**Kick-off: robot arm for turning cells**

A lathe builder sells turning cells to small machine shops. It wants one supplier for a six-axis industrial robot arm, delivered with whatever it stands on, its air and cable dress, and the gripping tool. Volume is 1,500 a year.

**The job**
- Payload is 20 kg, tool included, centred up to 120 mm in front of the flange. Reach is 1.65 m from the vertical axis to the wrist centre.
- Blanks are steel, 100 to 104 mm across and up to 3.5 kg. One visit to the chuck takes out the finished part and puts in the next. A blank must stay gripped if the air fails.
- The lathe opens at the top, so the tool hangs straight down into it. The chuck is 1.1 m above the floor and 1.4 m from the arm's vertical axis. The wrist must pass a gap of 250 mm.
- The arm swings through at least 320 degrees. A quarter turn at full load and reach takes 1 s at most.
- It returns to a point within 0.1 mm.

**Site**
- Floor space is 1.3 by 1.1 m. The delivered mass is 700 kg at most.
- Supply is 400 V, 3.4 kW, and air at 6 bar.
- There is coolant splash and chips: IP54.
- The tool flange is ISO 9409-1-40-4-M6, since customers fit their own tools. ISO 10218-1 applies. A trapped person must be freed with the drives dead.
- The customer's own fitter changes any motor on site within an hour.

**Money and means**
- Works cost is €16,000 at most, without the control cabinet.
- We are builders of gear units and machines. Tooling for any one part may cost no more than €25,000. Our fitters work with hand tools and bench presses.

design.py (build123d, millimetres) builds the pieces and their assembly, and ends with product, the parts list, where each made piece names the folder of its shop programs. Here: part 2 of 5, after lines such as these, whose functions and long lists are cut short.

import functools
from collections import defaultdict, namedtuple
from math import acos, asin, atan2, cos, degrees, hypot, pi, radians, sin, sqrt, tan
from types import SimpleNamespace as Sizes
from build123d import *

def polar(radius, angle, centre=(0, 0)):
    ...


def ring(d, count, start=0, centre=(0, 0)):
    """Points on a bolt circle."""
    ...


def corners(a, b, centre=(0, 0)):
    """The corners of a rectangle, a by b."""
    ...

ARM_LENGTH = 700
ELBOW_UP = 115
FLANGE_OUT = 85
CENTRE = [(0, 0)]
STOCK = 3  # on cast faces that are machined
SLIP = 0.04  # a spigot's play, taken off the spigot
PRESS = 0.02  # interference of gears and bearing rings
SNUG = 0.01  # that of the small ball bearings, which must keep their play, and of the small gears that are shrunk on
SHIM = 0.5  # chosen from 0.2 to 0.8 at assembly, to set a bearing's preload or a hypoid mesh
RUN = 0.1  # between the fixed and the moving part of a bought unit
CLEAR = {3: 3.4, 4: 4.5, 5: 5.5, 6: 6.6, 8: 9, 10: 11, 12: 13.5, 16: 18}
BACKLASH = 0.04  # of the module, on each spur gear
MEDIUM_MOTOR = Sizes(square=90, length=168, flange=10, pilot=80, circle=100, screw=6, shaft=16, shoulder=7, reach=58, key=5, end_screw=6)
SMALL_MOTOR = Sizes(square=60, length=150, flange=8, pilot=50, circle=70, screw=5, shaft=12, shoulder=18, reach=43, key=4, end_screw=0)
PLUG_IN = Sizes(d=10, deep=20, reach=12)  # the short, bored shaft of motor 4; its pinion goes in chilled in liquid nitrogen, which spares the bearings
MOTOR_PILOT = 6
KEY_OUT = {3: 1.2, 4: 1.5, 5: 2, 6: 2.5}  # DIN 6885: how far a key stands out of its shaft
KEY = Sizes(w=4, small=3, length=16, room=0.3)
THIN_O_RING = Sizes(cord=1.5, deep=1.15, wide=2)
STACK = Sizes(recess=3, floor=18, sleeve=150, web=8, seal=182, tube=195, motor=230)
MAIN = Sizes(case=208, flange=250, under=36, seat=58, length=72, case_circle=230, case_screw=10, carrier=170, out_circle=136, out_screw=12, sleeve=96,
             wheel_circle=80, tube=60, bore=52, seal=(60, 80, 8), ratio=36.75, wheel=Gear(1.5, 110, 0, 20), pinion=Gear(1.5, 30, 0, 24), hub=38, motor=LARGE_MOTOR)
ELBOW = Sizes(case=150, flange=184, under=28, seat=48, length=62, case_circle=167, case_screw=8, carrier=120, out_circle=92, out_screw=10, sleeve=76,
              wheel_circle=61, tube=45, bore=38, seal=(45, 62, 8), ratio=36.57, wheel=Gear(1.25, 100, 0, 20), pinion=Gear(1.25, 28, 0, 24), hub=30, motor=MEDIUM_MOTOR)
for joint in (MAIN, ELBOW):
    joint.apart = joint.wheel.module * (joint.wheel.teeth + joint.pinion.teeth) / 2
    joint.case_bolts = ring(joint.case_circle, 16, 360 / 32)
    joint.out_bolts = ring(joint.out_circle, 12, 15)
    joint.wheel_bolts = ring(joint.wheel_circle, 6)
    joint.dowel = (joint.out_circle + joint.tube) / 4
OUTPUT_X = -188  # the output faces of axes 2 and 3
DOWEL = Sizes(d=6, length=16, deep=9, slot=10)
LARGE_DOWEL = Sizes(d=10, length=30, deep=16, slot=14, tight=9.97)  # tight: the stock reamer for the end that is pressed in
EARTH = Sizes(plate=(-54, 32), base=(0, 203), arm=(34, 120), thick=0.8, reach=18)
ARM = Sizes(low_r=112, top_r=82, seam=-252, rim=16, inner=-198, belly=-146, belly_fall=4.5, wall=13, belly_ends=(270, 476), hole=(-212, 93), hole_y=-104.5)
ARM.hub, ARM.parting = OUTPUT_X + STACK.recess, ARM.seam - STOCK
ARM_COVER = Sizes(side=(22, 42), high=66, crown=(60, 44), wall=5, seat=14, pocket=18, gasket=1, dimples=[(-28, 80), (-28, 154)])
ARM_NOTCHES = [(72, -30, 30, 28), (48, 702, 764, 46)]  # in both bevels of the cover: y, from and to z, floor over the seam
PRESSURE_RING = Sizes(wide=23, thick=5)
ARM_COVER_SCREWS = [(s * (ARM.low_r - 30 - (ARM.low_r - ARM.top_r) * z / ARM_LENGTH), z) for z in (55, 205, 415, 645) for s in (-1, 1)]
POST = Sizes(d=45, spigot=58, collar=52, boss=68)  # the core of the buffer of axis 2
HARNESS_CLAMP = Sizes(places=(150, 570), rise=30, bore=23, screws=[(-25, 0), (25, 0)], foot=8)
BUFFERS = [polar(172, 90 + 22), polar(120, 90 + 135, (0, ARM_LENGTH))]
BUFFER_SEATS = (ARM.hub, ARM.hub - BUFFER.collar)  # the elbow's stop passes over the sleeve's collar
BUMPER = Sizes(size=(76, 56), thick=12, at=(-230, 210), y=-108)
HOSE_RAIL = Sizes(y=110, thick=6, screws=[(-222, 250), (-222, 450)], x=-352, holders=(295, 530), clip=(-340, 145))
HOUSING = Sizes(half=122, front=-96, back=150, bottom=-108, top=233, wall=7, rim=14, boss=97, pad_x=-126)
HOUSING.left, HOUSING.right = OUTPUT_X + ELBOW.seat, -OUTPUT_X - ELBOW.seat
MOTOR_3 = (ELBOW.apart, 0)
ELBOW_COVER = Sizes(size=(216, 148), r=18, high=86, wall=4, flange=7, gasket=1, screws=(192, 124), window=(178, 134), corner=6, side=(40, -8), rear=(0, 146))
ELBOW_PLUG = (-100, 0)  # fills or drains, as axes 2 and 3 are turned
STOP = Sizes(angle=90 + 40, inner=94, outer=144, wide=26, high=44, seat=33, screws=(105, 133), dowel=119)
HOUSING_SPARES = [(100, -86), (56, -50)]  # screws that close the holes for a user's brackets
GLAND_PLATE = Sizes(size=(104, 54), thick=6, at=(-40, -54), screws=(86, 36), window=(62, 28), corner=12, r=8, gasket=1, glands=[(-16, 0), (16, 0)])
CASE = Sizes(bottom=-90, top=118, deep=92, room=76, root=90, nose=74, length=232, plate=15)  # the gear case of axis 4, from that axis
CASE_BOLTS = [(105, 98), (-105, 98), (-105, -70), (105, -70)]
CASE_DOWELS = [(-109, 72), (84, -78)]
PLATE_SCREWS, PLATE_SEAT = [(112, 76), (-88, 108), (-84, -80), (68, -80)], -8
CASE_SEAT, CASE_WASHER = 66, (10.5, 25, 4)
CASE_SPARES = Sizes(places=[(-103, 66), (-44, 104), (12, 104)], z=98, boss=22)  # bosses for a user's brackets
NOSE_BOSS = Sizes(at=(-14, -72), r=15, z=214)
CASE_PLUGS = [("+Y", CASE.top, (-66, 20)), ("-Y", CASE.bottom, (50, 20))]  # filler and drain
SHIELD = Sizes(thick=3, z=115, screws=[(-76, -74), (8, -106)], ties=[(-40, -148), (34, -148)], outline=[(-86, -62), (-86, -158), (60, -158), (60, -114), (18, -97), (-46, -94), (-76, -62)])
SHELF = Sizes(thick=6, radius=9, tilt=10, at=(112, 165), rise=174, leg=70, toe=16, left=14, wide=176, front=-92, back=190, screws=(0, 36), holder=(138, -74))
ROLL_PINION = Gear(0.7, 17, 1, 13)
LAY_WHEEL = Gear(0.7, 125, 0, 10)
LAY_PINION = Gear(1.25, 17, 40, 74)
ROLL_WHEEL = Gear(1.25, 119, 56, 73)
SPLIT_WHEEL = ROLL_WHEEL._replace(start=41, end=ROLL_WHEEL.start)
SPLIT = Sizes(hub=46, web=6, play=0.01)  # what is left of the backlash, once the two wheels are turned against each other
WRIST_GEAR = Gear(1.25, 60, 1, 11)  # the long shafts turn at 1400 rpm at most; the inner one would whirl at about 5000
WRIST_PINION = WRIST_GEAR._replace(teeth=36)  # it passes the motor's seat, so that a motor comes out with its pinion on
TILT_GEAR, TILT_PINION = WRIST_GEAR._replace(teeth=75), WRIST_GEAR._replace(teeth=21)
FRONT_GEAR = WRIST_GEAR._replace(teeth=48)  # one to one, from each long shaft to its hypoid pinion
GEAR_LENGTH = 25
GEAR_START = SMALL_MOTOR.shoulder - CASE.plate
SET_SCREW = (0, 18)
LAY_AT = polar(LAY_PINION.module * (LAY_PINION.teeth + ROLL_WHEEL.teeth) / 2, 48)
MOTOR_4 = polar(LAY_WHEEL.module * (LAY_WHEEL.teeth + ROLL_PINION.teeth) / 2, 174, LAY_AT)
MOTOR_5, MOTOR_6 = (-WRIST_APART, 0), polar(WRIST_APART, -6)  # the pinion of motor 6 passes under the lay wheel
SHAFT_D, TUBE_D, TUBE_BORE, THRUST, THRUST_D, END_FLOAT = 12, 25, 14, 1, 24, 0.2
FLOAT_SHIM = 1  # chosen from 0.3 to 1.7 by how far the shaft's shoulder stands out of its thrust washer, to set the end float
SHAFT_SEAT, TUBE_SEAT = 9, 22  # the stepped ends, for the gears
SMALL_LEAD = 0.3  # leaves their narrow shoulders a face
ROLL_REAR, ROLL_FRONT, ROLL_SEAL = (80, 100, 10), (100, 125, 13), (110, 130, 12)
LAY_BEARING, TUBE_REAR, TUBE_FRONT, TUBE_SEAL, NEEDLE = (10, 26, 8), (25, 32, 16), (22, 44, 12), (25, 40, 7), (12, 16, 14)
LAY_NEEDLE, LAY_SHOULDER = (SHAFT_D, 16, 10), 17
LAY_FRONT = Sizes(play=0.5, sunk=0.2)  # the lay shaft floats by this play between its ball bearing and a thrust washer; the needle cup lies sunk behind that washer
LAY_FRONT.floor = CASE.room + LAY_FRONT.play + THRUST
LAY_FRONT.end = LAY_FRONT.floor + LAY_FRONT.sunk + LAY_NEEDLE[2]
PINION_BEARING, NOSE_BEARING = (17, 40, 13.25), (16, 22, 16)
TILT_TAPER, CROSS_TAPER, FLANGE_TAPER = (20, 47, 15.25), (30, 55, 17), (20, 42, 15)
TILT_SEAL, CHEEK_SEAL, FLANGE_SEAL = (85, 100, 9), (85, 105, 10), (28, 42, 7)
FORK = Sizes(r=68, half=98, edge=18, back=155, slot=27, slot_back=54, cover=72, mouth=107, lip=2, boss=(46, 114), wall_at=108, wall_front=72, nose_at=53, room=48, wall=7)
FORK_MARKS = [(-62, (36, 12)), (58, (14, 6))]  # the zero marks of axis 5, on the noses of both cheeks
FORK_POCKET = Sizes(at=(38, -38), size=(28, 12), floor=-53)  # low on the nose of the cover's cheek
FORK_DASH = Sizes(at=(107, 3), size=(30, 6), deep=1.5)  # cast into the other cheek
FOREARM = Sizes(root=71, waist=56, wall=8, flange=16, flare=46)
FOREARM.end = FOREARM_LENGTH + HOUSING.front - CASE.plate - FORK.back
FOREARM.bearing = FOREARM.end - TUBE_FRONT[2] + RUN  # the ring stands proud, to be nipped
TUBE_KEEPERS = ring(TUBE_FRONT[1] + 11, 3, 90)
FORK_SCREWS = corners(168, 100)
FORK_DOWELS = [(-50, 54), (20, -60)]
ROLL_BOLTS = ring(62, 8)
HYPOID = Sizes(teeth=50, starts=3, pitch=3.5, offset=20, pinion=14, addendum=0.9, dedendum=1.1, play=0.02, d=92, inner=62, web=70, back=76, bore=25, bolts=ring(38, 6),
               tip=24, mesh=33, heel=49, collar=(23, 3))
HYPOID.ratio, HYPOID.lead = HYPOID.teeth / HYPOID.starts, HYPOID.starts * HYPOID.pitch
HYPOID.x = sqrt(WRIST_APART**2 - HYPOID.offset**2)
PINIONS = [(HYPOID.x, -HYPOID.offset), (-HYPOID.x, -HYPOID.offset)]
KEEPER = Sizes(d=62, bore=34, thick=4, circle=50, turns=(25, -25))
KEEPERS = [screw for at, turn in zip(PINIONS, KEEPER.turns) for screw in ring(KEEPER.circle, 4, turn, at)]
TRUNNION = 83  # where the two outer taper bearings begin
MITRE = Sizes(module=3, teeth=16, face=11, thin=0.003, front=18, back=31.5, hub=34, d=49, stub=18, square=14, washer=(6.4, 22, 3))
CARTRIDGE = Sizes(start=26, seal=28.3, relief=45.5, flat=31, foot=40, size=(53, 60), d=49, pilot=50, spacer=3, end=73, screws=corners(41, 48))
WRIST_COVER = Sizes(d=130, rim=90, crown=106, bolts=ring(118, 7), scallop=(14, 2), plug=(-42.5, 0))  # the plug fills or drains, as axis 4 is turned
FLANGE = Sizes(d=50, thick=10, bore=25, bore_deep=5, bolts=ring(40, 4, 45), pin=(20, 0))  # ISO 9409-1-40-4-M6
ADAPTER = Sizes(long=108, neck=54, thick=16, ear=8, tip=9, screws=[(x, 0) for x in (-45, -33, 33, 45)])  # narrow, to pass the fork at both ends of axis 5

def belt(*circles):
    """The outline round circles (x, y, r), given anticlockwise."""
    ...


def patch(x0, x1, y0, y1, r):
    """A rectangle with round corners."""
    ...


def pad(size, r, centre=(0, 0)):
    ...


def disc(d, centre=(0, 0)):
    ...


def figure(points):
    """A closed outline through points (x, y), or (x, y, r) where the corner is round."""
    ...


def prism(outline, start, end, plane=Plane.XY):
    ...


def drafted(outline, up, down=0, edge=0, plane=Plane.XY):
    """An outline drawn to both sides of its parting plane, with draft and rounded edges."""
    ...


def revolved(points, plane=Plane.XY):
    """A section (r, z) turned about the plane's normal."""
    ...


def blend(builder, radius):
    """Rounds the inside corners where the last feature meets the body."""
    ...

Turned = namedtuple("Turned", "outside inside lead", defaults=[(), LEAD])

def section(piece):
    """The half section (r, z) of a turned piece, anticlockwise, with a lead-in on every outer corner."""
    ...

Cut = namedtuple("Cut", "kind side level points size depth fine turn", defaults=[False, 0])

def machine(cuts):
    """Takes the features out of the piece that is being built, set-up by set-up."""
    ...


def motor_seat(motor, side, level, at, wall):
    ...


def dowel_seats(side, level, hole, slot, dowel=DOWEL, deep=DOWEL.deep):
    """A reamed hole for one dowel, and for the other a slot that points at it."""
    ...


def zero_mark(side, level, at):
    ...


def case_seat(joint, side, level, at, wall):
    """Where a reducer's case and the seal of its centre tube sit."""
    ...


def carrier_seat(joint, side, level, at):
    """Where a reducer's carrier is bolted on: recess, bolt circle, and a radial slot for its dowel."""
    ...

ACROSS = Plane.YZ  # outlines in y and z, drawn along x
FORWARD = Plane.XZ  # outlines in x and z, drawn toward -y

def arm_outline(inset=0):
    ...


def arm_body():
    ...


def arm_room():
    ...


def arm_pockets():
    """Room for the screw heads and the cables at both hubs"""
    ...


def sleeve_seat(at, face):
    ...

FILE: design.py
ARM_CUTS = [
    Cut("face", "-X", ARM.seam, [(0, ARM_LENGTH / 2)], (300, 1000, 1), STOCK),
    Cut("step", "-X", OUTPUT_X - STACK.floor, CENTRE, MAIN.out_circle + PRESSURE_RING.wide + 2, STOCK),
    Cut("step", "-X", OUTPUT_X - STACK.floor, [(0, ARM_LENGTH)], ELBOW.out_circle + PRESSURE_RING.wide + 2, STOCK),
    Cut("tap", "-X", ARM.seam, ARM_COVER_SCREWS, 6, 14),
    Cut("tap", "-X", ARM.seam, [(y, z) for z in HARNESS_CLAMP.places for y, _ in HARNESS_CLAMP.screws], 6, ARM.wall + 4),
    Cut("step", "+X", ARM.hub, CENTRE, MAIN.carrier + 34, STOCK),
    Cut("step", "+X", ARM.hub, [(0, ARM_LENGTH)], ELBOW.carrier + 24, STOCK),
    *carrier_seat(MAIN, "+X", OUTPUT_X, (0, 0)),
    *carrier_seat(ELBOW, "+X", OUTPUT_X, (0, ARM_LENGTH)),
    Cut("step", "+X", ARM.hub, [[0.8 * v for v in BUFFERS[0]]], 2 * POST.boss + 8, STOCK),
    Cut("bore", "+X", ARM.hub, BUFFERS[:1], POST.d, POST.spigot + 0.5),
    Cut("drill", "-X", ARM.seam, BUFFERS[:1], CLEAR[10], 10),
    *sleeve_seat(BUFFERS[1], BUFFER_SEATS[1]),
    Cut("tap", "-X", ARM.seam, [EARTH.arm], 5, ARM.wall + 4),
    Cut("tap", "-Y", ARM.hole_y, [ARM.hole], 12, 16),
    Cut("step", "-X", ARM.inner - 5, [(BUMPER.y - 11, BUMPER.at[1])], (22, 90, 10), ARM.inner - 5 - ARM.parting),
    Cut("tap", "-Y", BUMPER.y, [BUMPER.at], 8, 16),
    Cut("step", "-X", ARM.inner - 5, [(HOSE_RAIL.y + 11, z) for _, z in HOSE_RAIL.screws], (22, 66, 10), ARM.inner - 5 - ARM.parting),
    Cut("tap", "+Y", HOSE_RAIL.y, HOSE_RAIL.screws, 8, 17)]


def make_lower_arm():
    with BuildPart() as arm:
        add(arm_body())
        add(arm_pockets(), mode=Mode.SUBTRACT)
        add(arm_room(), mode=Mode.SUBTRACT)
        machine(ARM_CUTS)
    return arm.part


ARM_CROWN = ACROSS.offset(ARM.seam - ARM_COVER.high)


def arm_cover_shape(inset, start):
    """The side band widens toward the elbow; above it a bevel rises to the crown."""
    (low, high), (first, last) = ARM_COVER.crown, ARM_COVER.side
    crease = Plane((ARM.seam - first + inset / 2, 0, 0), (0, 1, 0), (ARM_LENGTH, 0, last - first))
    with BuildPart() as shape:
        loft([ACROSS.offset(ARM.seam + start) * arm_outline(3 + inset), crease * arm_outline(6 + inset),
              ACROSS.offset(ARM.seam - ARM_COVER.high + inset) * belt((0, 0, low - inset / 2), (0, ARM_LENGTH, high - inset / 2))], ruled=True)
        for y, bottom, top, floor in ARM_NOTCHES:
            notch = drafted(patch(y - inset, 2 * ARM.low_r, bottom - inset, top + inset, 6 + inset), ARM_COVER.high - floor + inset, plane=ARM_CROWN)
            add([notch, notch.mirror(Plane.XZ)], mode=Mode.SUBTRACT)
    return shape.part


@functools.cache
def arm_cover_room():
    with BuildPart() as room:
        add(arm_cover_shape(ARM_COVER.wall, STOCK + 1))
        add([drafted(disc(ARM_COVER.pocket + 13, at), ARM_COVER.high + 2 * STOCK, plane=ARM_CROWN) for at in ARM_COVER_SCREWS], mode=Mode.SUBTRACT)
    return room.part


@functools.cache
def arm_cover_body():
    with BuildPart() as body:
        add(arm_cover_shape(0, STOCK))
        add([drafted(disc(ARM_COVER.pocket + 2, at), ARM_COVER.high - ARM_COVER.seat - 2, plane=ARM_CROWN) for at in ARM_COVER_SCREWS], mode=Mode.SUBTRACT)
        add([drafted(disc(30, at), 1.5, plane=ARM_CROWN) for at in ARM_COVER.dimples], mode=Mode.SUBTRACT)
    return body.part


ARM_COVER_CUTS = [
    Cut("face", "+X", ARM.seam, [(0, ARM_LENGTH / 2)], (300, 1000, 1), STOCK),
    Cut("sink", "-X", ARM.seam - ARM_COVER.seat - 2, ARM_COVER_SCREWS, 11, 2),
    Cut("drill", "-X", ARM.seam - ARM_COVER.seat, ARM_COVER_SCREWS, CLEAR[6], ARM_COVER.seat + 0.5)]


def make_arm_cover():
    with BuildPart() as cover:
        add(arm_cover_body())
        add(arm_cover_room(), mode=Mode.SUBTRACT)
        machine(ARM_COVER_CUTS)
    return cover.part


# ================================================================ elbow
def housing_outline(front, back, inset):
    low, high = HOUSING.bottom + inset, HOUSING.top - inset
    return figure([(front, low, 26 - inset), (back, low, 26 - inset), (back, high, 20 - inset), (front, high, 20 - inset)])


HOUSING_BOLTS, HOUSING_DOWELS = ([(x, z + ELBOW_UP) for x, z in points] for points in (CASE_BOLTS, CASE_DOWELS))
SIDE_SCREWS, REAR_SCREWS = corners(*ELBOW_COVER.screws, ELBOW_COVER.side), corners(*ELBOW_COVER.screws, ELBOW_COVER.rear)
STOP_SCREWS = [polar(r, STOP.angle) for r in STOP.screws]
SHELF_SCREWS = [polar(r, 90 - SHELF.tilt, SHELF.at) for r in SHELF.screws]
GLAND_SCREWS = corners(*GLAND_PLATE.screws, GLAND_PLATE.at)


@functools.cache
def housing_body():
    left, right = ACROSS.offset(12 - HOUSING.half), ACROSS.offset(HOUSING.half - 12)
    plan = [(0, HOUSING.front - 6), (150, HOUSING.front - STOCK), (150, HOUSING.back + STOCK), (0, HOUSING.back + 6), (-150, HOUSING.back + STOCK), (-150, HOUSING.front - STOCK)]
    proud = HOUSING.right + STOCK - right.origin.X
    with BuildPart() as body:
        add(drafted(housing_outline(HOUSING.front - 8, HOUSING.back + 8, 0), HOUSING.half, HOUSING.half, 9, ACROSS))
        add(prism(figure(plan), -300, 300), mode=Mode.INTERSECT)  # less draft on the faces that are milled
        add(drafted(disc(2 * HOUSING.boss), 0, proud, 3, left))
        blend(body, 10)
        add(drafted(belt((*polar(STOP.inner - 12, STOP.angle), 17), (*STOP_SCREWS[1], 13)), 0, proud, 3, left))
        blend(body, 6)
        add(drafted(belt((*SHELF_SCREWS[0], 16), (*SHELF_SCREWS[1], 16)), 0, left.origin.X - HOUSING.pad_x + STOCK, 3, left))
        blend(body, 3)
        add(drafted(pad([s + 6 for s in ELBOW_COVER.size], ELBOW_COVER.r, ELBOW_COVER.side), proud, 0, 2, right))
        blend(body, 8)
    return body.part


@functools.cache
def housing_room():
    """A dry room for the four motors, and in it the walled oil room of axis 3"""
    wall, face, inner = HOUSING.wall, OUTPUT_X + STACK.motor, HOUSING.half - HOUSING.wall
    gears = lambda grow: belt((0, 0, 69 + grow), (*MOTOR_3, 40 + grow))
    with BuildPart() as oil:
        add(prism(gears(0), HOUSING.left + 26, face - 18, ACROSS))
        add(prism(disc(ELBOW.seal[1] + 16), OUTPUT_X + STACK.seal - 2, face, ACROSS), mode=Mode.SUBTRACT)
        add(prism(disc(ELBOW.case - 2 * STOCK), HOUSING.left - 2 * STOCK, HOUSING.left + 27, ACROSS))
        add(prism(disc(ELBOW.tube + 7), HOUSING.left, face + 2 * STOCK, ACROSS))
        add(prism(disc(MEDIUM_MOTOR.pilot - 2 * STOCK, MOTOR_3), 0, face + 2 * STOCK, ACROSS))
    with BuildPart() as room:
        add(drafted(housing_outline(HOUSING.front + HOUSING.rim - 4, HOUSING.back - HOUSING.rim + 4, wall), inner, inner, 5, ACROSS))
        add(prism(gears(wall), HOUSING.left, face + 2, ACROSS), mode=Mode.SUBTRACT)
        add(prism(pad([MEDIUM_MOTOR.square + 6] * 2, 8, MOTOR_3), face - 20, face + 2, ACROSS), mode=Mode.SUBTRACT)
        add([prism(pad((36, 36), 12, (x * 1.04, z + 4 * (z > ELBOW_UP))), -HOUSING.front - 35, -HOUSING.front, FORWARD) for x, z in HOUSING_BOLTS], mode=Mode.SUBTRACT)
        add([prism(disc(22, at), -HOUSING.front - 15, -HOUSING.front, FORWARD) for at in HOUSING_DOWELS + HOUSING_SPARES], mode=Mode.SUBTRACT)
        add(prism(belt((*STOP_SCREWS[0], 13), (*STOP_SCREWS[1], 13)), HOUSING.left, HOUSING.left + 32, ACROSS), mode=Mode.SUBTRACT)
        add(prism(disc(24, ELBOW_PLUG), 60, -HOUSING.front, FORWARD), mode=Mode.SUBTRACT)
        add(oil.part)
        add(prism(pad(ELBOW_COVER.window, ELBOW_COVER.corner, ELBOW_COVER.side), inner - 8, HOUSING.right + 2 * STOCK, ACROSS))
        add(prism(pad(ELBOW_COVER.window, ELBOW_COVER.corner, ELBOW_COVER.rear), -HOUSING.back - 12, -HOUSING.back + 24, FORWARD))
        add(prism(figure([(-96, 77, 8), (96, 77, 8), (96, 186, 8), (52, 219, 8), (-52, 219, 8), (-96, 186, 8)]), -HOUSING.front - 24, -HOUSING.front + 12, FORWARD))
        add(prism(pad(GLAND_PLATE.window, GLAND_PLATE.corner, GLAND_PLATE.at), -HOUSING.front - 16, -HOUSING.front + 12, FORWARD))
    return room.part


HOUSING_CUTS = [
    Cut("face", "-X", HOUSING.left, CENTRE, (300, 300, 1), STOCK),
    *case_seat(ELBOW, "-X", HOUSING.left, (0, 0), 16),
    Cut("tap", "-X", HOUSING.left, STOP_SCREWS, 10, 24),
    Cut("ream", "-X", HOUSING.left, [polar(STOP.dowel, STOP.angle)], LARGE_DOWEL.tight, LARGE_DOWEL.deep),
    Cut("face", "-X", HOUSING.pad_x, [polar(18, 90 - SHELF.tilt, SHELF.at)], (60, 90, 1), STOCK),
    Cut("tap", "-X", HOUSING.pad_x, SHELF_SCREWS, 8, 16),
    Cut("face", "+X", HOUSING.right, [ELBOW_COVER.side], (260, 200, 1), STOCK),
    Cut("tap", "+X", HOUSING.right, SIDE_SCREWS, 6, 14),
    Cut("step", "+X", OUTPUT_X + STACK.motor, [MOTOR_3], (MEDIUM_MOTOR.square + 4, MEDIUM_MOTOR.square + 4, 10), STOCK),
    *motor_seat(MEDIUM_MOTOR, "+X", OUTPUT_X + STACK.motor, MOTOR_3, MOTOR_PILOT + 2),
    Cut("face", "-Y", HOUSING.front, [(0, 60)], (320, 380, 1), 2 * STOCK),
    Cut("tap", "-Y", HOUSING.front, HOUSING_BOLTS, 10, 27),
    *dowel_seats("-Y", HOUSING.front, *HOUSING_DOWELS),
    Cut("tap", "-Y", HOUSING.front, HOUSING_SPARES, 6, 10),
    Cut("sink", "-Y", HOUSING.front, [ELBOW_PLUG], 22, 2),
    Cut("tap", "-Y", HOUSING.front, GLAND_SCREWS, 5, 16),
    Cut("tap", "-Y", HOUSING.front + 2, [ELBOW_PLUG], 10, 28, fine=True),
    Cut("face", "+Y", HOUSING.back, [(0, 60)], (320, 380, 1), 2 * STOCK),
    Cut("tap", "+Y", HOUSING.back, REAR_SCREWS, 6, 18)]


def make_elbow_housing():
    with BuildPart() as housing:
        add(housing_body())
        add(housing_room(), mode=Mode.SUBTRACT)
        machine(HOUSING_CUTS)
    return housing.part


def cover_notches(r):
    """Room for the screws at the cover's corners."""
    top = Plane.XY.offset(ELBOW_COVER.high + 1)
    return [drafted(belt((x, y, r), (x * 1.2, y * 1.3, r + 14)), 0, ELBOW_COVER.high + 3 * STOCK, plane=top) for x, y in corners(*ELBOW_COVER.screws)]


@functools.cache
def elbow_cover_body():
    c = ELBOW_COVER
    with BuildPart() as body:
        add(drafted(pad(c.size, c.r), c.high + STOCK, edge=14, plane=Plane.XY.offset(-STOCK)))
        add([notch.split(Plane.XY.offset(c.flange + 2)) for notch in cover_notches(11)], mode=Mode.SUBTRACT)
    return body.part


@functools.cache
def elbow_cover_room():
    c = ELBOW_COVER
    with BuildPart() as room:
        add(drafted(pad([s - 2 * c.wall for s in c.size], c.r - c.wall), c.high + STOCK + 1 - c.wall, edge=10, plane=Plane.XY.offset(-STOCK - 1)))
        add(cover_notches(11 + c.wall), mode=Mode.SUBTRACT)
    return room.part


ELBOW_COVER_CUTS = [
    Cut("face", "-Z", 0, CENTRE, (260, 200, 1), STOCK),
    Cut("sink", "+Z", ELBOW_COVER.flange + 2, corners(*ELBOW_COVER.screws), 12, 2),
    Cut("drill", "+Z", ELBOW_COVER.flange, corners(*ELBOW_COVER.screws), CLEAR[6], ELBOW_COVER.flange + 0.5)]


def make_elbow_cover():
    with BuildPart() as cover:
        add(elbow_cover_body())
        add(elbow_cover_room(), mode=Mode.SUBTRACT)
        machine(ELBOW_COVER_CUTS)
    return cover.part


# The gear case, the forearm and their shafts are built along z, which points forward in the robot.
@functools.cache
def gear_case_body():
    back = Plane.XY.offset(-STOCK)
    with BuildPart() as body:
        add(revolved([(0, -STOCK), (175, -STOCK), (175, CASE.deep - 22), (CASE.root + 20, CASE.deep - 2, 30), (CASE.root, CASE.deep + 26, 60), (CASE.nose + 1, CASE.length - 40, 200),
                      (CASE.nose - 0.5, CASE.length + STOCK), (0, CASE.length + STOCK)]))
        add(drafted(patch(-HOUSING.half, HOUSING.half, CASE.bottom, CASE.top, 16), CASE.length + 3 * STOCK, plane=back), mode=Mode.INTERSECT)
        blend(body, 7)
        add([drafted(belt((x, y, 12), (x * 0.8, y * 0.8, 14)), SHIELD.z + 2 * STOCK, plane=back) for x, y in SHIELD.screws])
        add([drafted(disc(CASE_SPARES.boss, at), CASE_SPARES.z + 2 - CASE_SEAT, edge=2, plane=Plane.XY.offset(CASE_SEAT)) for at in CASE_SPARES.places])
        add(drafted(disc(2 * NOSE_BOSS.r, NOSE_BOSS.at), NOSE_BOSS.z - CASE.deep, edge=4, plane=Plane.XY.offset(CASE.deep)))
        add([drafted(belt((x, y, 15), (x * 1.3, y * 1.6, 36)), 0, CASE.deep - CASE_SEAT, plane=Plane.XY.offset(CASE.deep + 2)) for x, y in CASE_BOLTS], mode=Mode.SUBTRACT)
    return body.part


@functools.cache
def gear_case_room():
    back, front = Plane.XY.offset(-2 * STOCK), CASE.length - ROLL_SEAL[2] - ROLL_FRONT[2] - 1
    rear_r, front_r = ROLL_REAR[1] / 2 - STOCK, ROLL_FRONT[1] / 2 - STOCK
    web, hub = CASE.room + 8, CASE.room + ROLL_REAR[2] + 4
    nose = revolved([(0, 0), (rear_r, 0), (rear_r, hub), (rear_r + 11, hub, 2), (rear_r + 14, web, 3), (CASE.root + 16, web, 3), (CASE.root - 7, CASE.deep + 24, 40), (CASE.nose - 8, front - 10, 4),
                     (front_r, front - 8), (front_r, CASE.length + 2 * STOCK), (0, CASE.length + 2 * STOCK)])
    with BuildPart() as room:
        add(drafted(belt((0, -1, 82), (72, -26, 40), (*LAY_AT, 47.5), (-62, 82, 27), (-76, 10, 36), (-72, -26, 40), (-52, -52, 28)), CASE.room + STOCK, edge=5, plane=back))
        add([prism(disc(40, at), CASE_SEAT - 8, CASE.room) for at in CASE_BOLTS], mode=Mode.SUBTRACT)
        add(nose - prism(disc(42, LAY_AT), CASE.room, CASE.deep) - prism(patch(-150, 150, -150, CASE.bottom + 12, 5), 0, CASE.length))
        add([prism(disc(CASE_SPARES.boss, at), CASE.room, CASE_SPARES.z + 20) for at in CASE_SPARES.places], mode=Mode.SUBTRACT)
    return room.part


GEAR_CASE_CUTS = [
    Cut("face", "+Z", CASE.length, CENTRE, (200, 200, 1), STOCK),
    Cut("seat", "+Z", CASE.length, CENTRE, ROLL_SEAL[1], ROLL_SEAL[2]),
    Cut("seat", "+Z", CASE.length - ROLL_SEAL[2], CENTRE, ROLL_FRONT[1] - 3 * PRESS, ROLL_FRONT[2] + 1),  # still tight when 40 K warmer
    Cut("sink", "+Z", CASE_SEAT + 2, CASE_BOLTS, CASE_WASHER[1] + 1, 2),
    Cut("sink", "+Z", CASE_SPARES.z + 12, CASE_SPARES.places, 14, 12),
    Cut("tap", "+Z", CASE_SPARES.z, CASE_SPARES.places, 6, 10),
    Cut("sink", "+Z", SHIELD.z + 3 * STOCK, SHIELD.screws, 32, 3 * STOCK),
    Cut("tap", "+Z", SHIELD.z, SHIELD.screws, 6, 12),
    Cut("face", "-Z", 0, CENTRE, (300, 300, 1), STOCK),
    Cut("step", "-Z", CASE.room, CENTRE, 156, STOCK + 2),
    Cut("step", "-Z", CASE.room, [LAY_AT], 40, STOCK),
    Cut("seat", "-Z", CASE.room, CENTRE, ROLL_REAR[1] - PRESS, ROLL_REAR[2] + SHIM),
    Cut("bore", "-Z", CASE.room, [LAY_AT], THRUST_D + 0.5, LAY_FRONT.floor - CASE.room),
    Cut("seat", "-Z", LAY_FRONT.floor, [LAY_AT], LAY_NEEDLE[1] - 2 * PRESS, LAY_FRONT.end - LAY_FRONT.floor),  # tight, as a drawn cup wants in light metal
    Cut("sink", "-Z", LAY_FRONT.end, [LAY_AT], SHAFT_D + 1, CASE.deep + 1 - LAY_FRONT.end),  # through, for the oil
    Cut("drill", "-Z", 0, CASE_BOLTS, CLEAR[10], CASE_SEAT + 2.5),
    Cut("ream", "-Z", 0, CASE_DOWELS, DOWEL.d, DOWEL.deep),
    Cut("tap", "-Z", 0, PLATE_SCREWS, 6, 14),
    zero_mark("+Y", CASE.nose - 0.2, (0, CASE.length - 5)),
    *(Cut("tap", side, level, [at], 10, 20, fine=True) for side, level, at in CASE_PLUGS)]


def make_gear_case():
    with BuildPart() as case:
        add(gear_case_body())
        add(gear_case_room(), mode=Mode.SUBTRACT)
        machine(GEAR_CASE_CUTS)
    return case.part


# ================================================================ forearm and fork
FRONT_SEAT = CASE.length - ROLL_SEAL[2] - 1  # the front bearing's outer face
JOURNALS = [(ROLL_REAR[0] + PRESS, CASE.room - 3, CASE.room + ROLL_REAR[2] + 2), (ROLL_REAR[0] + 4, CASE.room + ROLL_REAR[2] + 2, FRONT_SEAT - 20),
            (ROLL_FRONT[0] + PRESS, FRONT_SEAT - 20, FRONT_SEAT), (ROLL_SEAL[0], FRONT_SEAT, CASE.length + 2)]
FOREARM_SHANK = Turned([*JOURNALS, (2 * FOREARM.root + 4, CASE.length + 2, CASE.length + 8)])


@functools.cache
def forearm_body():
    root, end = CASE.length + 2 - STOCK, FOREARM.end
    (_, start, _), (rear, _, _), (front, step, _), (seal, _, _) = [(round(d) / 2 + STOCK, a - STOCK, b) for d, a, b in JOURNALS]
    plate = figure([(FORK.half + 2, 0), (FORK.half, FORK.r, 20), (-FORK.half, FORK.r, 20), (-FORK.half - 2, 0), (-FORK.half, -FORK.r, 20), (FORK.half, -FORK.r, 20)])
    with BuildPart() as body:
        add(revolved([(0, start - 1), (rear, start, 2), (rear, step - 8, 10), (front, step, 3), (seal, step + 20), (seal, root - 1, 2), (FOREARM.root, root, 2), (FOREARM.root, root + 33, 200),
                      (FOREARM.waist, end - FOREARM.flare, 40), (FORK.r - 3, end - FOREARM.flange + 1), (0, end - FOREARM.flange + 1)]))
        add(prism(plate, end - FOREARM.flange - 5, end + 6) & drafted(patch(-110, 110, end - FOREARM.flange - 4.5, end + 5, 4), 70, 70, plane=FORWARD))
    return body.part


@functools.cache
def forearm_room():
    end, wall = FOREARM.end, FOREARM.wall
    return revolved([(0, CASE.room - 10), (22, CASE.room - 10), (22, CASE.room + 22), (31, CASE.room + 34, 8), (31, FRONT_SEAT - 14, 10), (FOREARM.root - wall - 18, CASE.length + 6, 10), (FOREARM.root - wall, CASE.length + 16, 8),
                     (FOREARM.root - wall, CASE.length + 32), (FOREARM.waist - wall, end - FOREARM.flare, 20), (FOREARM.waist - wall, end - 24, 8), (16, end - 24), (16, end + 9), (0, end + 9)])


FOREARM_CUTS = [
    Cut("face", "+Z", FOREARM.end, CENTRE, (240, 180, 1), 6),
    Cut("seat", "+Z", FOREARM.end, CENTRE, TUBE_FRONT[1] - SNUG, TUBE_FRONT[2] - RUN),
    Cut("seat", "+Z", FOREARM.bearing, CENTRE, TUBE_SEAL[1], TUBE_SEAL[2] + 1),
    Cut("tap", "+Z", FOREARM.end, TUBE_KEEPERS, 5, 12),
    zero_mark("+Y", FOREARM.root, (0, CASE.length + 7)),
    Cut("drill", "+Z", FOREARM.end, FORK_SCREWS, CLEAR[8], FOREARM.flange + 1),
    Cut("ream", "+Z", FOREARM.end, FORK_DOWELS, DOWEL.d, DOWEL.deep),
    Cut("tap", "-Z", JOURNALS[0][1], ROLL_BOLTS, 6, 16)]


def make_forearm():
    with BuildPart() as forearm:
        add(forearm_body())
        add(forearm_room(), mode=Mode.SUBTRACT)
        add(prism(disc(2 * FOREARM.root + 2), 0, JOURNALS[-1][2]) - revolved(section(FOREARM_SHANK)), mode=Mode.SUBTRACT)
        add(prism(disc(260) - disc(2 * FORK.r - 2), FOREARM.end - FOREARM.flange - 6, FOREARM.end - FOREARM.flange), mode=Mode.SUBTRACT)  # the seat of the screw heads
        machine(FOREARM_CUTS)
    return forearm.part


@functools.cache
def fork_body():
    boss_r, boss_x = FORK.boss
    with BuildPart() as body:
        add(drafted(belt((0, 0, FORK.r), (FORK.back + 20, 0, FORK.r)), FORK.half, FORK.half, FORK.edge, ACROSS))
        add(prism(figure([(0, FORK.back + 6), (110, FORK.back + 2), (110, 300), (-110, 300), (-110, FORK.back + 2)]), -100, 100), mode=Mode.SUBTRACT)
        add(revolved([(0, FORK.cover + STOCK), (FORK.r + 2, FORK.cover + STOCK, 3), (FORK.r + 20, FORK.half + 1), (0, FORK.half + 1)], ACROSS), mode=Mode.SUBTRACT)  # room for the cover
        add(revolved([(0, -boss_x), (boss_r - 8, -boss_x, 4), (boss_r, 1 - FORK.half), (0, 1 - FORK.half)], ACROSS))
        blend(body, 8)
        add(drafted(belt((-FORK.r + 12, 0, 5), (0, 0, 5)), 0, 29, 2, ACROSS.offset(18 - FORK.half)))  # the rib from the boss to the nose
        blend(body, 2)
        add(drafted(pad(FORK_DASH.size, 2.5, FORK_DASH.at), FORK_DASH.deep, plane=ACROSS.offset(-FORK.half)), mode=Mode.SUBTRACT)
    return body.part


def fork_slot(reach, back=FORK.slot_back):
    """The gap between the cheeks, cut back at top and bottom for the flange's swing."""
    return figure([(-reach, -reach), (back + 0.6 * (reach - 30), -reach), (back, -30, 20), (back, 30, 20), (back + 0.6 * (reach - 30), reach), (-reach, reach)])

@functools.cache
def fork_room():
    wall, half = FORK.wall, FORK.half - FORK.wall
    seat_r, seat_floor = TILT_TAPER[1] / 2 - STOCK, 1 - TRUNNION - TILT_TAPER[2]
    with BuildPart() as room:
        add(drafted(patch(40, FORK.back - 8, wall - FORK.r, FORK.r - wall, 14), half, half, 12, ACROSS))
        add(prism(fork_slot(FORK.r, FORK.slot_back + wall), -FORK.slot - wall, FORK.slot + wall, ACROSS), mode=Mode.SUBTRACT)
        add(revolved([(0, -52), (FORK.r - 9, -52), (FORK.r - 9, FORK.cover - 24), (FORK.r + 6, FORK.cover - wall), (FORK.r + 28, FORK.half), (0, FORK.half)], ACROSS), mode=Mode.SUBTRACT)
        add([prism(belt((x, z, 8), (x * 1.2, z * 1.4, 12)), -FORK.back, 25 - FORK.back, FORWARD) for x, z in FORK_SCREWS + FORK_DOWELS], mode=Mode.SUBTRACT)
        add(prism(fork_slot(FORK.r + 4), -FORK.slot, FORK.slot, ACROSS))
        add(revolved([(0, seat_floor), (seat_r, seat_floor, 3), (seat_r, 1 - TRUNNION), (FORK.room, 1 - TRUNNION, 4), (FORK.room, FORK.cover + 2 * STOCK), (0, FORK.cover + 2 * STOCK)], ACROSS))
        add(prism(belt((0, 0, FORK.room - 1), (50, 0, FORK.room - 1)), 3 - TRUNNION, -53, ACROSS))
        add(prism(belt((*PINIONS[1], 33.5), (*PINIONS[0], 33.5), (45, 18, 26), (-45, 18, 26)), -FORK.back - 10, 28 - FORK.back, FORWARD))
        add([prism(belt((x, z, 31), (x * 1.6, z * 2.6, 43)), -FORK.wall_at - STOCK, 20 - FORK.wall_at, FORWARD) for x, z in PINIONS], mode=Mode.SUBTRACT)
        add([prism(disc(PINION_BEARING[1] + 2 * wall, at), 19 - FORK.wall_at, -FORK.wall_front, FORWARD) for at in PINIONS], mode=Mode.SUBTRACT)  # bosses for the pinions' bearings
        add([prism(belt((x, z, 16), (x * 1.7, z, 8)), -FORK.wall_front, 3 - FORK.nose_at, FORWARD) for x, z in PINIONS], mode=Mode.SUBTRACT)
        add([prism(disc(PINION_BEARING[1] - 2 * STOCK, at), -FORK.back, 1.5 - PINION_FLOOR, FORWARD) for at in PINIONS])
        add([prism(disc(NOSE_BEARING[1] + 2, at), -FORK.back, -FORK.nose_at - NOSE_BEARING[2], FORWARD) for at in PINIONS])
        add([prism(disc(NOSE_BEARING[0] + 2, at), -FORK.back, -HYPOID.tip, FORWARD) for at in PINIONS])
        add(prism(disc(18, (51, HYPOID.offset + 1)), 28 - FORK.wall_at, -HYPOID.tip, FORWARD))  # the oil's way to the cover's side
    return room.part


# Each pinion's collar runs between two taper bearings: the shim in front of them sets the mesh, and that under the keeper their preload.
PINION_BEARINGS = [FORK.wall_at - SHIM - PINION_BEARING[2] - k * (PINION_BEARING[2] + HYPOID.collar[1]) for k in (1, 0)]
PINION_FLOOR = PINION_BEARINGS[0] - SHIM
CHEEK_SEAT = FORK.slot + FORK.lip + CHEEK_SEAL[2]
FORK_CUTS = [
    Cut("face", "+Y", FORK.back, CENTRE, (240, 180, 1), 7),
    Cut("step", "+Y", FORK.wall_at, PINIONS, KEEPER.d + 4, STOCK),
    Cut("seat", "+Y", FORK.wall_at, PINIONS, PINION_BEARING[1] - SNUG, FORK.wall_at - PINION_FLOOR),
    Cut("seat", "+Y", FORK.nose_at + NOSE_BEARING[2], PINIONS, NOSE_BEARING[1] - 2 * PRESS, NOSE_BEARING[2]),  # R6, as a drawn cup wants in light metal
    Cut("tap", "+Y", FORK.wall_at, KEEPERS, 5, 14.5),
    Cut("tap", "+Y", FORK.back, FORK_SCREWS, 8, 17),
    *dowel_seats("+Y", FORK.back, *FORK_DOWELS[::-1]),
    Cut("step", "+X", FORK.cover, CENTRE, 2 * FORK.r, STOCK),
    Cut("seat", "+X", FORK.cover, CENTRE, FORK.mouth, FORK.cover - CHEEK_SEAT),  # each seat is smaller than the one before, with a lead-in and a shoulder of its own
    Cut("seat", "+X", CHEEK_SEAT, CENTRE, CHEEK_SEAL[1], CHEEK_SEAL[2]),
    Cut("bore", "+X", FORK.slot + FORK.lip, CENTRE, TILT_SEAL[1] + 2, FORK.lip + 1),
    Cut("seat", "+X", -FORK.slot, CENTRE, TILT_SEAL[1] - PRESS, TILT_SEAL[2] + ROLL_REAR[2]),
    Cut("seat", "+X", 1 - TRUNNION, CENTRE, TILT_TAPER[1] - PRESS, TILT_TAPER[2] + SHIM + 1),
    Cut("sink", "+X", -TRUNNION - TILT_TAPER[2] - SHIM, CENTRE, 38, 2),
    Cut("tap", "+X", FORK.cover, WRIST_COVER.bolts, 5, 15),
    Cut("slot", "-Y", 4 - FORK.r, [FORK_POCKET.at], FORK_POCKET.size, FORK_POCKET.floor + FORK.r - 4),
    *(Cut("slot", "-Y", 1 - FORK.r, [(x, 0)], size, 3, turn=90) for x, size in FORK_MARKS)]


def make_wrist_fork():
    with BuildPart() as fork:
        add(fork_body())
        add(fork_room(), mode=Mode.SUBTRACT)
        machine(FORK_CUTS)
    return fork.part


# ================================================================ gears and shafts
def tip_d(gear):
    return gear.module * (gear.teeth + 2)


def flank(module, teeth, radius, thin=BACKLASH):
    """Half the angle that an involute tooth fills at a radius."""
    base = module * teeth / 2 * cos(radians(20))
    involute = lambda a: tan(a) - a
    return degrees((pi / 2 - thin) / teeth + involute(radians(20)) - involute(acos(min(base / radius, 1))))


def tooth_gaps(gear):
    """What the hob takes out of a blank; a tooth stands on +x."""
    m, z = gear.module, gear.teeth
    root, tip = m * (z / 2 - 1.25), m * (z / 2 + 1.1)
    foot = max(root, m * z / 2 * cos(radians(20)))
    sides = [[polar(r, way * (180 / z - flank(m, z, r))) for r in (root, foot, (foot + tip) / 2, tip)] for way in (-1, 1)]
    with BuildPart() as gap:
        with BuildSketch(Plane.XY.offset(gear.start)):
            with BuildLine():
                for side in sides:
                    ThreePointArc(*side[1:])
                    if foot > root:
                        Line(*side[:2])
                Line(sides[0][0], sides[1][0])
                ThreePointArc(sides[0][3], (tip, 0), sides[1][3])
            make_face()
        extrude(amount=gear.end - gear.start)
    return [Rot(0, 0, (k + 0.5) * 360 / z) * gap.part for k in range(z)]


def keyway_top(bore, key):
    return round(bore) / 2 + KEY_OUT[key] + KEY.room


def turned_part(piece, cuts=(), gear=None, key=0):
    """A turned blank, then its holes, its teeth and its keyway."""
    with BuildPart() as part:
        revolve(Plane.XZ * figure(section(piece)), Axis.Z)
        machine(cuts)
        if gear:
            add(tooth_gaps(gear), mode=Mode.SUBTRACT)
        if key:
            with Locations((0, 0, piece.outside[0][1])):
                Box(keyway_top(piece.inside[0][0], key), key, piece.outside[-1][2] - piece.outside[0][1], align=(Align.MIN, Align.CENTER, Align.MIN), mode=Mode.SUBTRACT)
    return part.part


def keyseats(d, *places, w=KEY.w):
    return Cut("slot", "+X", d / 2, [(0, z) for z in places], (KEY.length, w), w - KEY_OUT[w])


def centre_wheel(joint):
    web, wide = STACK.recess + STACK.web, joint.wheel.end
    blank = Turned([(tip_d(joint.wheel), 0, wide)], [(joint.sleeve, 0, STACK.recess), (joint.tube + 4, STACK.recess, web), (tip_d(joint.wheel) - 24, web, wide)])
    return blank, [Cut("drill", "+Z", web, joint.wheel_bolts, CLEAR[6], STACK.web + 0.5)], joint.wheel


def motor_pinion(joint):
    length = STACK.motor - joint.motor.shoulder - PINION_START
    return Turned([(tip_d(joint.pinion), 0, joint.pinion.end), (joint.hub, joint.pinion.end, length)], [(joint.motor.shaft, 0, length)]), (), joint.pinion, joint.motor.key


def wrist_gear(gear, bore, hub, key_width, tight=SNUG):
    """Keyed, slid on at 150 C if it is tight, and kept against a shoulder by a set screw; on the tube a short neck bears on the bearing's inner ring."""
    back = [(hub, gear.end, GEAR_LENGTH - 1), (bore + 5, GEAR_LENGTH - 1, GEAR_LENGTH)] if bore == TUBE_SEAT else [(hub, gear.end, GEAR_LENGTH)]
    blank = Turned([(hub, 0, gear.start), (tip_d(gear), gear.start, gear.end), *back], [(bore - (PRESS if bore == TUBE_SEAT else tight), 0, GEAR_LENGTH)], SMALL_LEAD)
    return blank, [Cut("tap", "-X", -hub / 2, [SET_SCREW], 4, (hub - bore) / 2 + 2)], gear, key_width


PINION_START = STACK.sleeve - STACK.recess - 2
TUBE_ENDS = (GEAR_START + WRIST_GEAR.end + 1 + THRUST, FOREARM.bearing + TUBE_FRONT[2] + GEAR_LENGTH)
SHAFT_ENDS = (TUBE_ENDS[0] - THRUST - GEAR_LENGTH, TUBE_ENDS[1] + END_FLOAT + THRUST + FLOAT_SHIM + GEAR_LENGTH)
TUBE_KEYS, SHAFT_KEYS = [(a + GEAR_LENGTH / 2, b - GEAR_LENGTH / 2) for a, b in (TUBE_ENDS, SHAFT_ENDS)]
ROLL_HUB = TUBE_ENDS[0] + GEAR_LENGTH
LAY_SEAT = (ROLL_PINION.start + 1, ROLL_PINION.start + 21)
ROLL_PINION_PIECE = (Turned([(PLUG_IN.d + PRESS, PLUG_IN.reach - PLUG_IN.deep - CASE.plate, ROLL_PINION.start), (tip_d(ROLL_PINION), *ROLL_PINION[2:])]), (), ROLL_PINION)
LAY_WHEEL_PIECE = (Turned([(tip_d(LAY_WHEEL), 0, LAY_WHEEL.end), (22, LAY_WHEEL.end, 20)], [(SHAFT_D - PRESS, 0, 20)]), (), LAY_WHEEL, KEY.w)
LAY_SHAFT_PIECE = (Turned([(LAY_BEARING[0] + SNUG, -LAY_BEARING[2], 0), (SHAFT_D, 0, LAY_SEAT[1]), (LAY_SHOULDER, LAY_SEAT[1], LAY_PINION.start), (tip_d(LAY_PINION), *LAY_PINION[2:]),
                           (LAY_SHOULDER, LAY_PINION.end, CASE.room), (SHAFT_D, CASE.room, LAY_FRONT.end)]), [keyseats(SHAFT_D, sum(LAY_SEAT) / 2)], LAY_PINION)
REAR_SEAL = ROLL_WHEEL.end - TUBE_SEAL[2]
ROLL_WHEEL_PIECE = (Turned([(SPLIT.hub - SLIP, ROLL_HUB + 1, ROLL_WHEEL.start), (tip_d(ROLL_WHEEL), *ROLL_WHEEL[2:]), (ROLL_REAR[0] + 6, ROLL_WHEEL.end, CASE.room)],
                           [(TUBE_REAR[1] - PRESS, ROLL_HUB + 1, ROLL_HUB + 1 + TUBE_REAR[2]), (TUBE_D + 3, ROLL_HUB + 1 + TUBE_REAR[2], REAR_SEAL),
                            (TUBE_SEAL[1], REAR_SEAL, ROLL_WHEEL.end), (ROLL_REAR[0], ROLL_WHEEL.end, CASE.room)]),
                    [Cut("drill", "-Z", ROLL_WHEEL.start, ROLL_BOLTS, CLEAR[6], 18)], ROLL_WHEEL)
SPLIT.seat = SPLIT_WHEEL.end - SPLIT.web
SPLIT.turn = degrees((2 * BACKLASH - SPLIT.play / ROLL_WHEEL.module) / ROLL_WHEEL.teeth)
SPLIT_WHEEL_PIECE = (Turned([(tip_d(SPLIT_WHEEL), *SPLIT_WHEEL[2:])], [(tip_d(SPLIT_WHEEL) - 20, SPLIT_WHEEL.start, SPLIT.seat), (SPLIT.hub, SPLIT.seat, SPLIT_WHEEL.end)]),
                     [Cut("drill", "-Z", SPLIT.seat, ROLL_BOLTS, CLEAR[6], SPLIT.web + 0.5)], SPLIT_WHEEL)
SHAFT_GEAR, FRONT_SHAFT_GEAR = (wrist_gear(gear, SHAFT_SEAT, 22, KEY.small) for gear in (WRIST_GEAR, FRONT_GEAR))
TUBE_GEAR, FRONT_TUBE_GEAR = (wrist_gear(gear, TUBE_SEAT, 33, KEY.small) for gear in (TILT_GEAR, FRONT_GEAR))
TRANSFER_PINION, TILT_PINION_PIECE = (wrist_gear(gear, SHAFT_D, 22, KEY.w, tight=0) for gear in (WRIST_PINION, TILT_PINION))  # H7: pushed on by hand, which spares the motors' bearings
INPUT_GEAR = (wrist_gear(FRONT_GEAR, SHAFT_D, 24, KEY.w)[0], (), FRONT_GEAR, KEY.w)  # an end screw keeps it on its hypoid pinion
TUBE_CUTS = [keyseats(TUBE_SEAT, *TUBE_KEYS, w=KEY.small)]
# The front bearing alone locates the tube; at the rear it floats in needles, as the forearm grows with heat.
DRIVE_TUBE = Turned([(TUBE_SEAT, TUBE_ENDS[0], ROLL_HUB), (TUBE_D, ROLL_HUB, FOREARM.bearing), (TUBE_SEAT, FOREARM.bearing, TUBE_ENDS[1])],
                    [(NEEDLE[1] - PRESS, TUBE_ENDS[0], TUBE_ENDS[0] + NEEDLE[2] + 1), (TUBE_BORE, TUBE_ENDS[0] + NEEDLE[2] + 1, TUBE_ENDS[1] - NEEDLE[2] - 1), (NEEDLE[1] - PRESS, TUBE_ENDS[1] - NEEDLE[2] - 1, TUBE_ENDS[1])], SMALL_LEAD)
SHAFT_CUTS = [keyseats(SHAFT_SEAT, *SHAFT_KEYS, w=KEY.small)]
SHAFT_SHOULDERS = (SHAFT_ENDS[0] + GEAR_LENGTH, SHAFT_ENDS[1] - GEAR_LENGTH)
DRIVE_SHAFT = Turned([(SHAFT_SEAT, SHAFT_ENDS[0], SHAFT_SHOULDERS[0]), (SHAFT_D, *SHAFT_SHOULDERS), (SHAFT_SEAT, SHAFT_SHOULDERS[1], SHAFT_ENDS[1])], lead=SMALL_LEAD)


def make_main_wheel():
    return turned_part(*centre_wheel(MAIN))


def make_elbow_wheel():
    return turned_part(*centre_wheel(ELBOW))


def make_main_pinion():
    return turned_part(*motor_pinion(MAIN))


def make_elbow_pinion():
    return turned_part(*motor_pinion(ELBOW))


def make_roll_pinion():
    return turned_part(*ROLL_PINION_PIECE)


def make_lay_wheel():
    return turned_part(*LAY_WHEEL_PIECE)


def make_lay_shaft():
    return turned_part(*LAY_SHAFT_PIECE)


def make_roll_wheel():
    return turned_part(*ROLL_WHEEL_PIECE)


def make_split_wheel():
    return turned_part(*SPLIT_WHEEL_PIECE)


def make_shaft_gear():
    return turned_part(*SHAFT_GEAR)


def make_tube_gear():
    return turned_part(*TUBE_GEAR)


def make_transfer_pinion():
    return turned_part(*TRANSFER_PINION)


def make_tilt_pinion():
    return turned_part(*TILT_PINION_PIECE)


def make_front_shaft_gear():
    return turned_part(*FRONT_SHAFT_GEAR)


def make_front_tube_gear():
    return turned_part(*FRONT_TUBE_GEAR)


def make_input_gear():
    return turned_part(*INPUT_GEAR)


def make_drive_tube():
    return turned_part(DRIVE_TUBE, TUBE_CUTS)


def make_drive_shaft():
    return turned_part(DRIVE_SHAFT, SHAFT_CUTS)


MOTOR_PLATE_CUTS = [
    *(cut for at in (MOTOR_4, MOTOR_5, MOTOR_6) for cut in motor_seat(SMALL_MOTOR, "-Z", -CASE.plate, at, CASE.plate + 0.5)),
    Cut("seat", "+Z", 0, [LAY_AT], LAY_BEARING[1], LAY_BEARING[2]),  # H7: the plate slides over the standing ring
    Cut("sink", "+Z", -LAY_BEARING[2], [LAY_AT], 20, 1.5),
    Cut("bore", "+Z", 0, CENTRE, 28, 1.5 - SHAFT_ENDS[0]),
    *dowel_seats("+Z", 0, *CASE_DOWELS, deep=CASE.plate + 0.3),
    Cut("sink", "-Z", -CASE.plate, PLATE_SCREWS, 11, CASE.plate + PLATE_SEAT),
    Cut("drill", "-Z", PLATE_SEAT, PLATE_SCREWS, CLEAR[6], 0.3 - PLATE_SEAT)]


def motor_plate_outline():
    return patch(-HOUSING.half + 1, HOUSING.half - 1, CASE.bottom, CASE.top, 16) - [disc(CLEAR[10], at) for at in CASE_BOLTS]


def plate_part(outline, thick, cuts=(), start=0):
    """A flat piece, then its machined holes."""
    with BuildPart() as part:
        extrude(Plane.XY.offset(start) * outline, thick, dir=(0, 0, 1))
        machine(cuts)
    return part.part


def make_motor_plate():
    return plate_part(motor_plate_outline(), CASE.plate, MOTOR_PLATE_CUTS, -CASE.plate)


# ================================================================ wrist: z is axis 5, or axis 6 from the wrist's centre
DRUM = FORK.slot + TILT_SEAL[2]
MITRE_END = MITRE.front + 0.5  # the shafts end short of their gears' faces
MITRE_BEARING = MITRE.back + SHIM
CROSS_BEARING = -MITRE_BEARING - CROSS_TAPER[2]
TILT_HOUSING = Turned([(ROLL_REAR[0] + PRESS, -DRUM - ROLL_REAR[2], -DRUM), (TILT_SEAL[0], -DRUM, CHEEK_SEAT), (TILT_SEAL[0] - 5, CHEEK_SEAT + 6, CHEEK_SEAT + 7),  # the seal's lead-in, DIN 3760
                       (50, CHEEK_SEAT + 7, HYPOID.web), (HYPOID.bore - SLIP, HYPOID.web, TRUNNION), (TILT_TAPER[0] + PRESS, TRUNNION, TRUNNION + 15)],
                      [(CROSS_TAPER[1] - PRESS, -DRUM - ROLL_REAR[2], -MITRE.back), (MITRE.d + 1.5, -MITRE.back, DRUM), (0, DRUM, TRUNNION + 15)])
TILT_CUTS = [
    Cut("step", "-Y", -CARTRIDGE.flat, CENTRE, (90, CARTRIDGE.size[0] + 1, 10), 12),
    Cut("seat", "-Y", -CARTRIDGE.flat, CENTRE, CARTRIDGE.pilot, 22),
    Cut("tap", "-Y", -CARTRIDGE.flat, [p[::-1] for p in CARTRIDGE.screws], 5, 12),
    Cut("tap", "+Z", HYPOID.web, HYPOID.bolts, 5, 12),
    Cut("tap", "-X", -TILT_SEAL[0] / 2, CENTRE, 10, 20.5, fine=True),
    zero_mark("-X", -TILT_SEAL[0] / 2, (0, 5 - FORK.slot))]
CROSS_SHAFT = Turned([(TILT_TAPER[0] + PRESS, -TRUNNION - 15, -TRUNNION), (HYPOID.bore - SLIP, -TRUNNION, -HYPOID.web), (50, -HYPOID.web, 12 - HYPOID.web), (36, 12 - HYPOID.web, CROSS_BEARING),
                      (CROSS_TAPER[0] + PRESS, CROSS_BEARING, -MITRE.back), (MITRE.stub, -MITRE.back, -MITRE_END)])
CROSS_SHAFT_CUTS = [Cut("tap", "-Z", -HYPOID.web, HYPOID.bolts, 5, 11), Cut("tap", "+Z", -MITRE_END, CENTRE, 6, 14)]
FLANGE_BEARINGS = (MITRE_BEARING, MITRE_BEARING + FLANGE_TAPER[2] + CARTRIDGE.spacer)
FLANGE_SPACER = FLANGE_BEARINGS[1] - CARTRIDGE.spacer
FLANGE_HOUSING = Turned([(CARTRIDGE.pilot - SLIP, CARTRIDGE.start, CARTRIDGE.flat), (78, CARTRIDGE.flat, CARTRIDGE.foot), (CARTRIDGE.d, CARTRIDGE.foot, CARTRIDGE.end)],
                        [(CARTRIDGE.relief, CARTRIDGE.start, CARTRIDGE.start + 0.8),  # clears the mitre gear
                         (FLANGE_TAPER[1] - PRESS, CARTRIDGE.start + 2.5, FLANGE_SPACER), (37, FLANGE_SPACER, FLANGE_BEARINGS[1]), (FLANGE_TAPER[1] - PRESS, FLANGE_BEARINGS[1], CARTRIDGE.end)])
FLANGE_HOUSING_CUTS = [Cut("drill", "-Z", CARTRIDGE.flat, CARTRIDGE.screws, CLEAR[5], CARTRIDGE.foot - CARTRIDGE.flat + 0.5), zero_mark("+Y", CARTRIDGE.d / 2, (0, CARTRIDGE.end - 3))]
FLANGE_SHAFT = Turned([(MITRE.stub, MITRE_END, MITRE_BEARING + 0.5), (FLANGE_TAPER[0] + PRESS, MITRE_BEARING + 0.5, FLANGE_BEARINGS[1] + FLANGE_TAPER[2]), (FLANGE_SEAL[0], FLANGE_BEARINGS[1] + FLANGE_TAPER[2], FLANGE_OUT - FLANGE.thick),
                       (FLANGE.d - PRESS, FLANGE_OUT - FLANGE.thick, FLANGE_OUT)], [(0, MITRE_END, FLANGE_OUT - FLANGE.bore_deep), (FLANGE.bore, FLANGE_OUT - FLANGE.bore_deep, FLANGE_OUT)])
FLANGE_CUTS = [Cut("tap", "+Z", FLANGE_OUT, FLANGE.bolts, 6, FLANGE.thick + 2.5), Cut("ream", "+Z", FLANGE_OUT, [FLANGE.pin], DOWEL.d, FLANGE.thick + 1),
               Cut("tap", "-Z", MITRE_END, CENTRE, 6, 14), zero_mark("+Y", FLANGE.d / 2, (0, FLANGE_OUT - FLANGE.thick + 3))]
COVER_FLOOR = TRUNNION + TILT_TAPER[2] + SHIM
COVER_STEP = WRIST_COVER.rim + 7
WRIST_COVER_PIECE = Turned([(FORK.mouth - SLIP, FORK.cover - 3, FORK.cover), (WRIST_COVER.d, FORK.cover, WRIST_COVER.rim), (102, WRIST_COVER.rim, COVER_STEP), (72, COVER_STEP, WRIST_COVER.crown)],
                           [(HYPOID.d + 4, FORK.cover - 3, TRUNNION - 0.5), (TILT_TAPER[1] - PRESS, TRUNNION - 0.5, COVER_FLOOR), (40, COVER_FLOOR, COVER_FLOOR + 2), (0, COVER_FLOOR + 2, WRIST_COVER.crown)])
COVER_SEAT = WRIST_COVER.rim - WRIST_COVER.scallop[1]
WRIST_COVER_CUTS = [Cut("sink", "+Z", WRIST_COVER.rim, WRIST_COVER.bolts, *WRIST_COVER.scallop), Cut("drill", "+Z", COVER_SEAT, WRIST_COVER.bolts, CLEAR[5], COVER_SEAT - FORK.cover + 0.5),
                    Cut("tap", "+Z", COVER_STEP, [WRIST_COVER.plug], 10, 17, fine=True)]


def drive_square(tight=0):
    """The square that drives a mitre gear; its round corners centre it."""
    return (disc(MITRE.stub - tight) & figure(corners(MITRE.square - tight, MITRE.square - tight))).face()


def squared_shaft(piece, cuts, stub):
    with BuildPart() as shaft:
        add(turned_part(piece, cuts))
        add(prism(disc(MITRE.stub + 1) - figure(corners(MITRE.square, MITRE.square)), *stub[1:]), mode=Mode.SUBTRACT)
    return shaft.part


def make_tilt_housing():
    return turned_part(TILT_HOUSING, TILT_CUTS)


def make_cross_shaft():
    return squared_shaft(CROSS_SHAFT, CROSS_SHAFT_CUTS, CROSS_SHAFT.outside[-1])


def make_flange_housing():
    with BuildPart() as housing:
        add(turned_part(FLANGE_HOUSING, FLANGE_HOUSING_CUTS))
        add(groove(CARTRIDGE.pilot, CARTRIDGE.seal, THIN_O_RING), mode=Mode.SUBTRACT)
        extrude(pad(CARTRIDGE.size, 6), FLANGE_OUT, mode=Mode.INTERSECT)
    return housing.part


def make_tool_flange():
    return squared_shaft(FLANGE_SHAFT, FLANGE_CUTS, FLANGE_SHAFT.outside[0])


def make_wrist_cover():
    return turned_part(WRIST_COVER_PIECE, WRIST_COVER_CUTS)


def keeper_outline():
    return pierced(disc(KEEPER.d) - disc(KEEPER.bore), CLEAR[5], ring(KEEPER.circle, 4))


def make_pinion_keeper():
    return plate_part(keeper_outline(), KEEPER.thick)


# ================================================================ tool
TOOL_TOP = FLANGE_OUT - STACK.recess
TOOL_SEAT = TOOL_TOP + ADAPTER.thick
EAR_TOP = TOOL_SEAT - ADAPTER.ear
ADAPTER_PIECE = Turned([(ADAPTER.neck, TOOL_TOP, EAR_TOP), (ADAPTER.long + 2, EAR_TOP, TOOL_SEAT)], [(FLANGE.d, TOOL_TOP, FLANGE_OUT), (FLANGE.bore, FLANGE_OUT, TOOL_SEAT)])
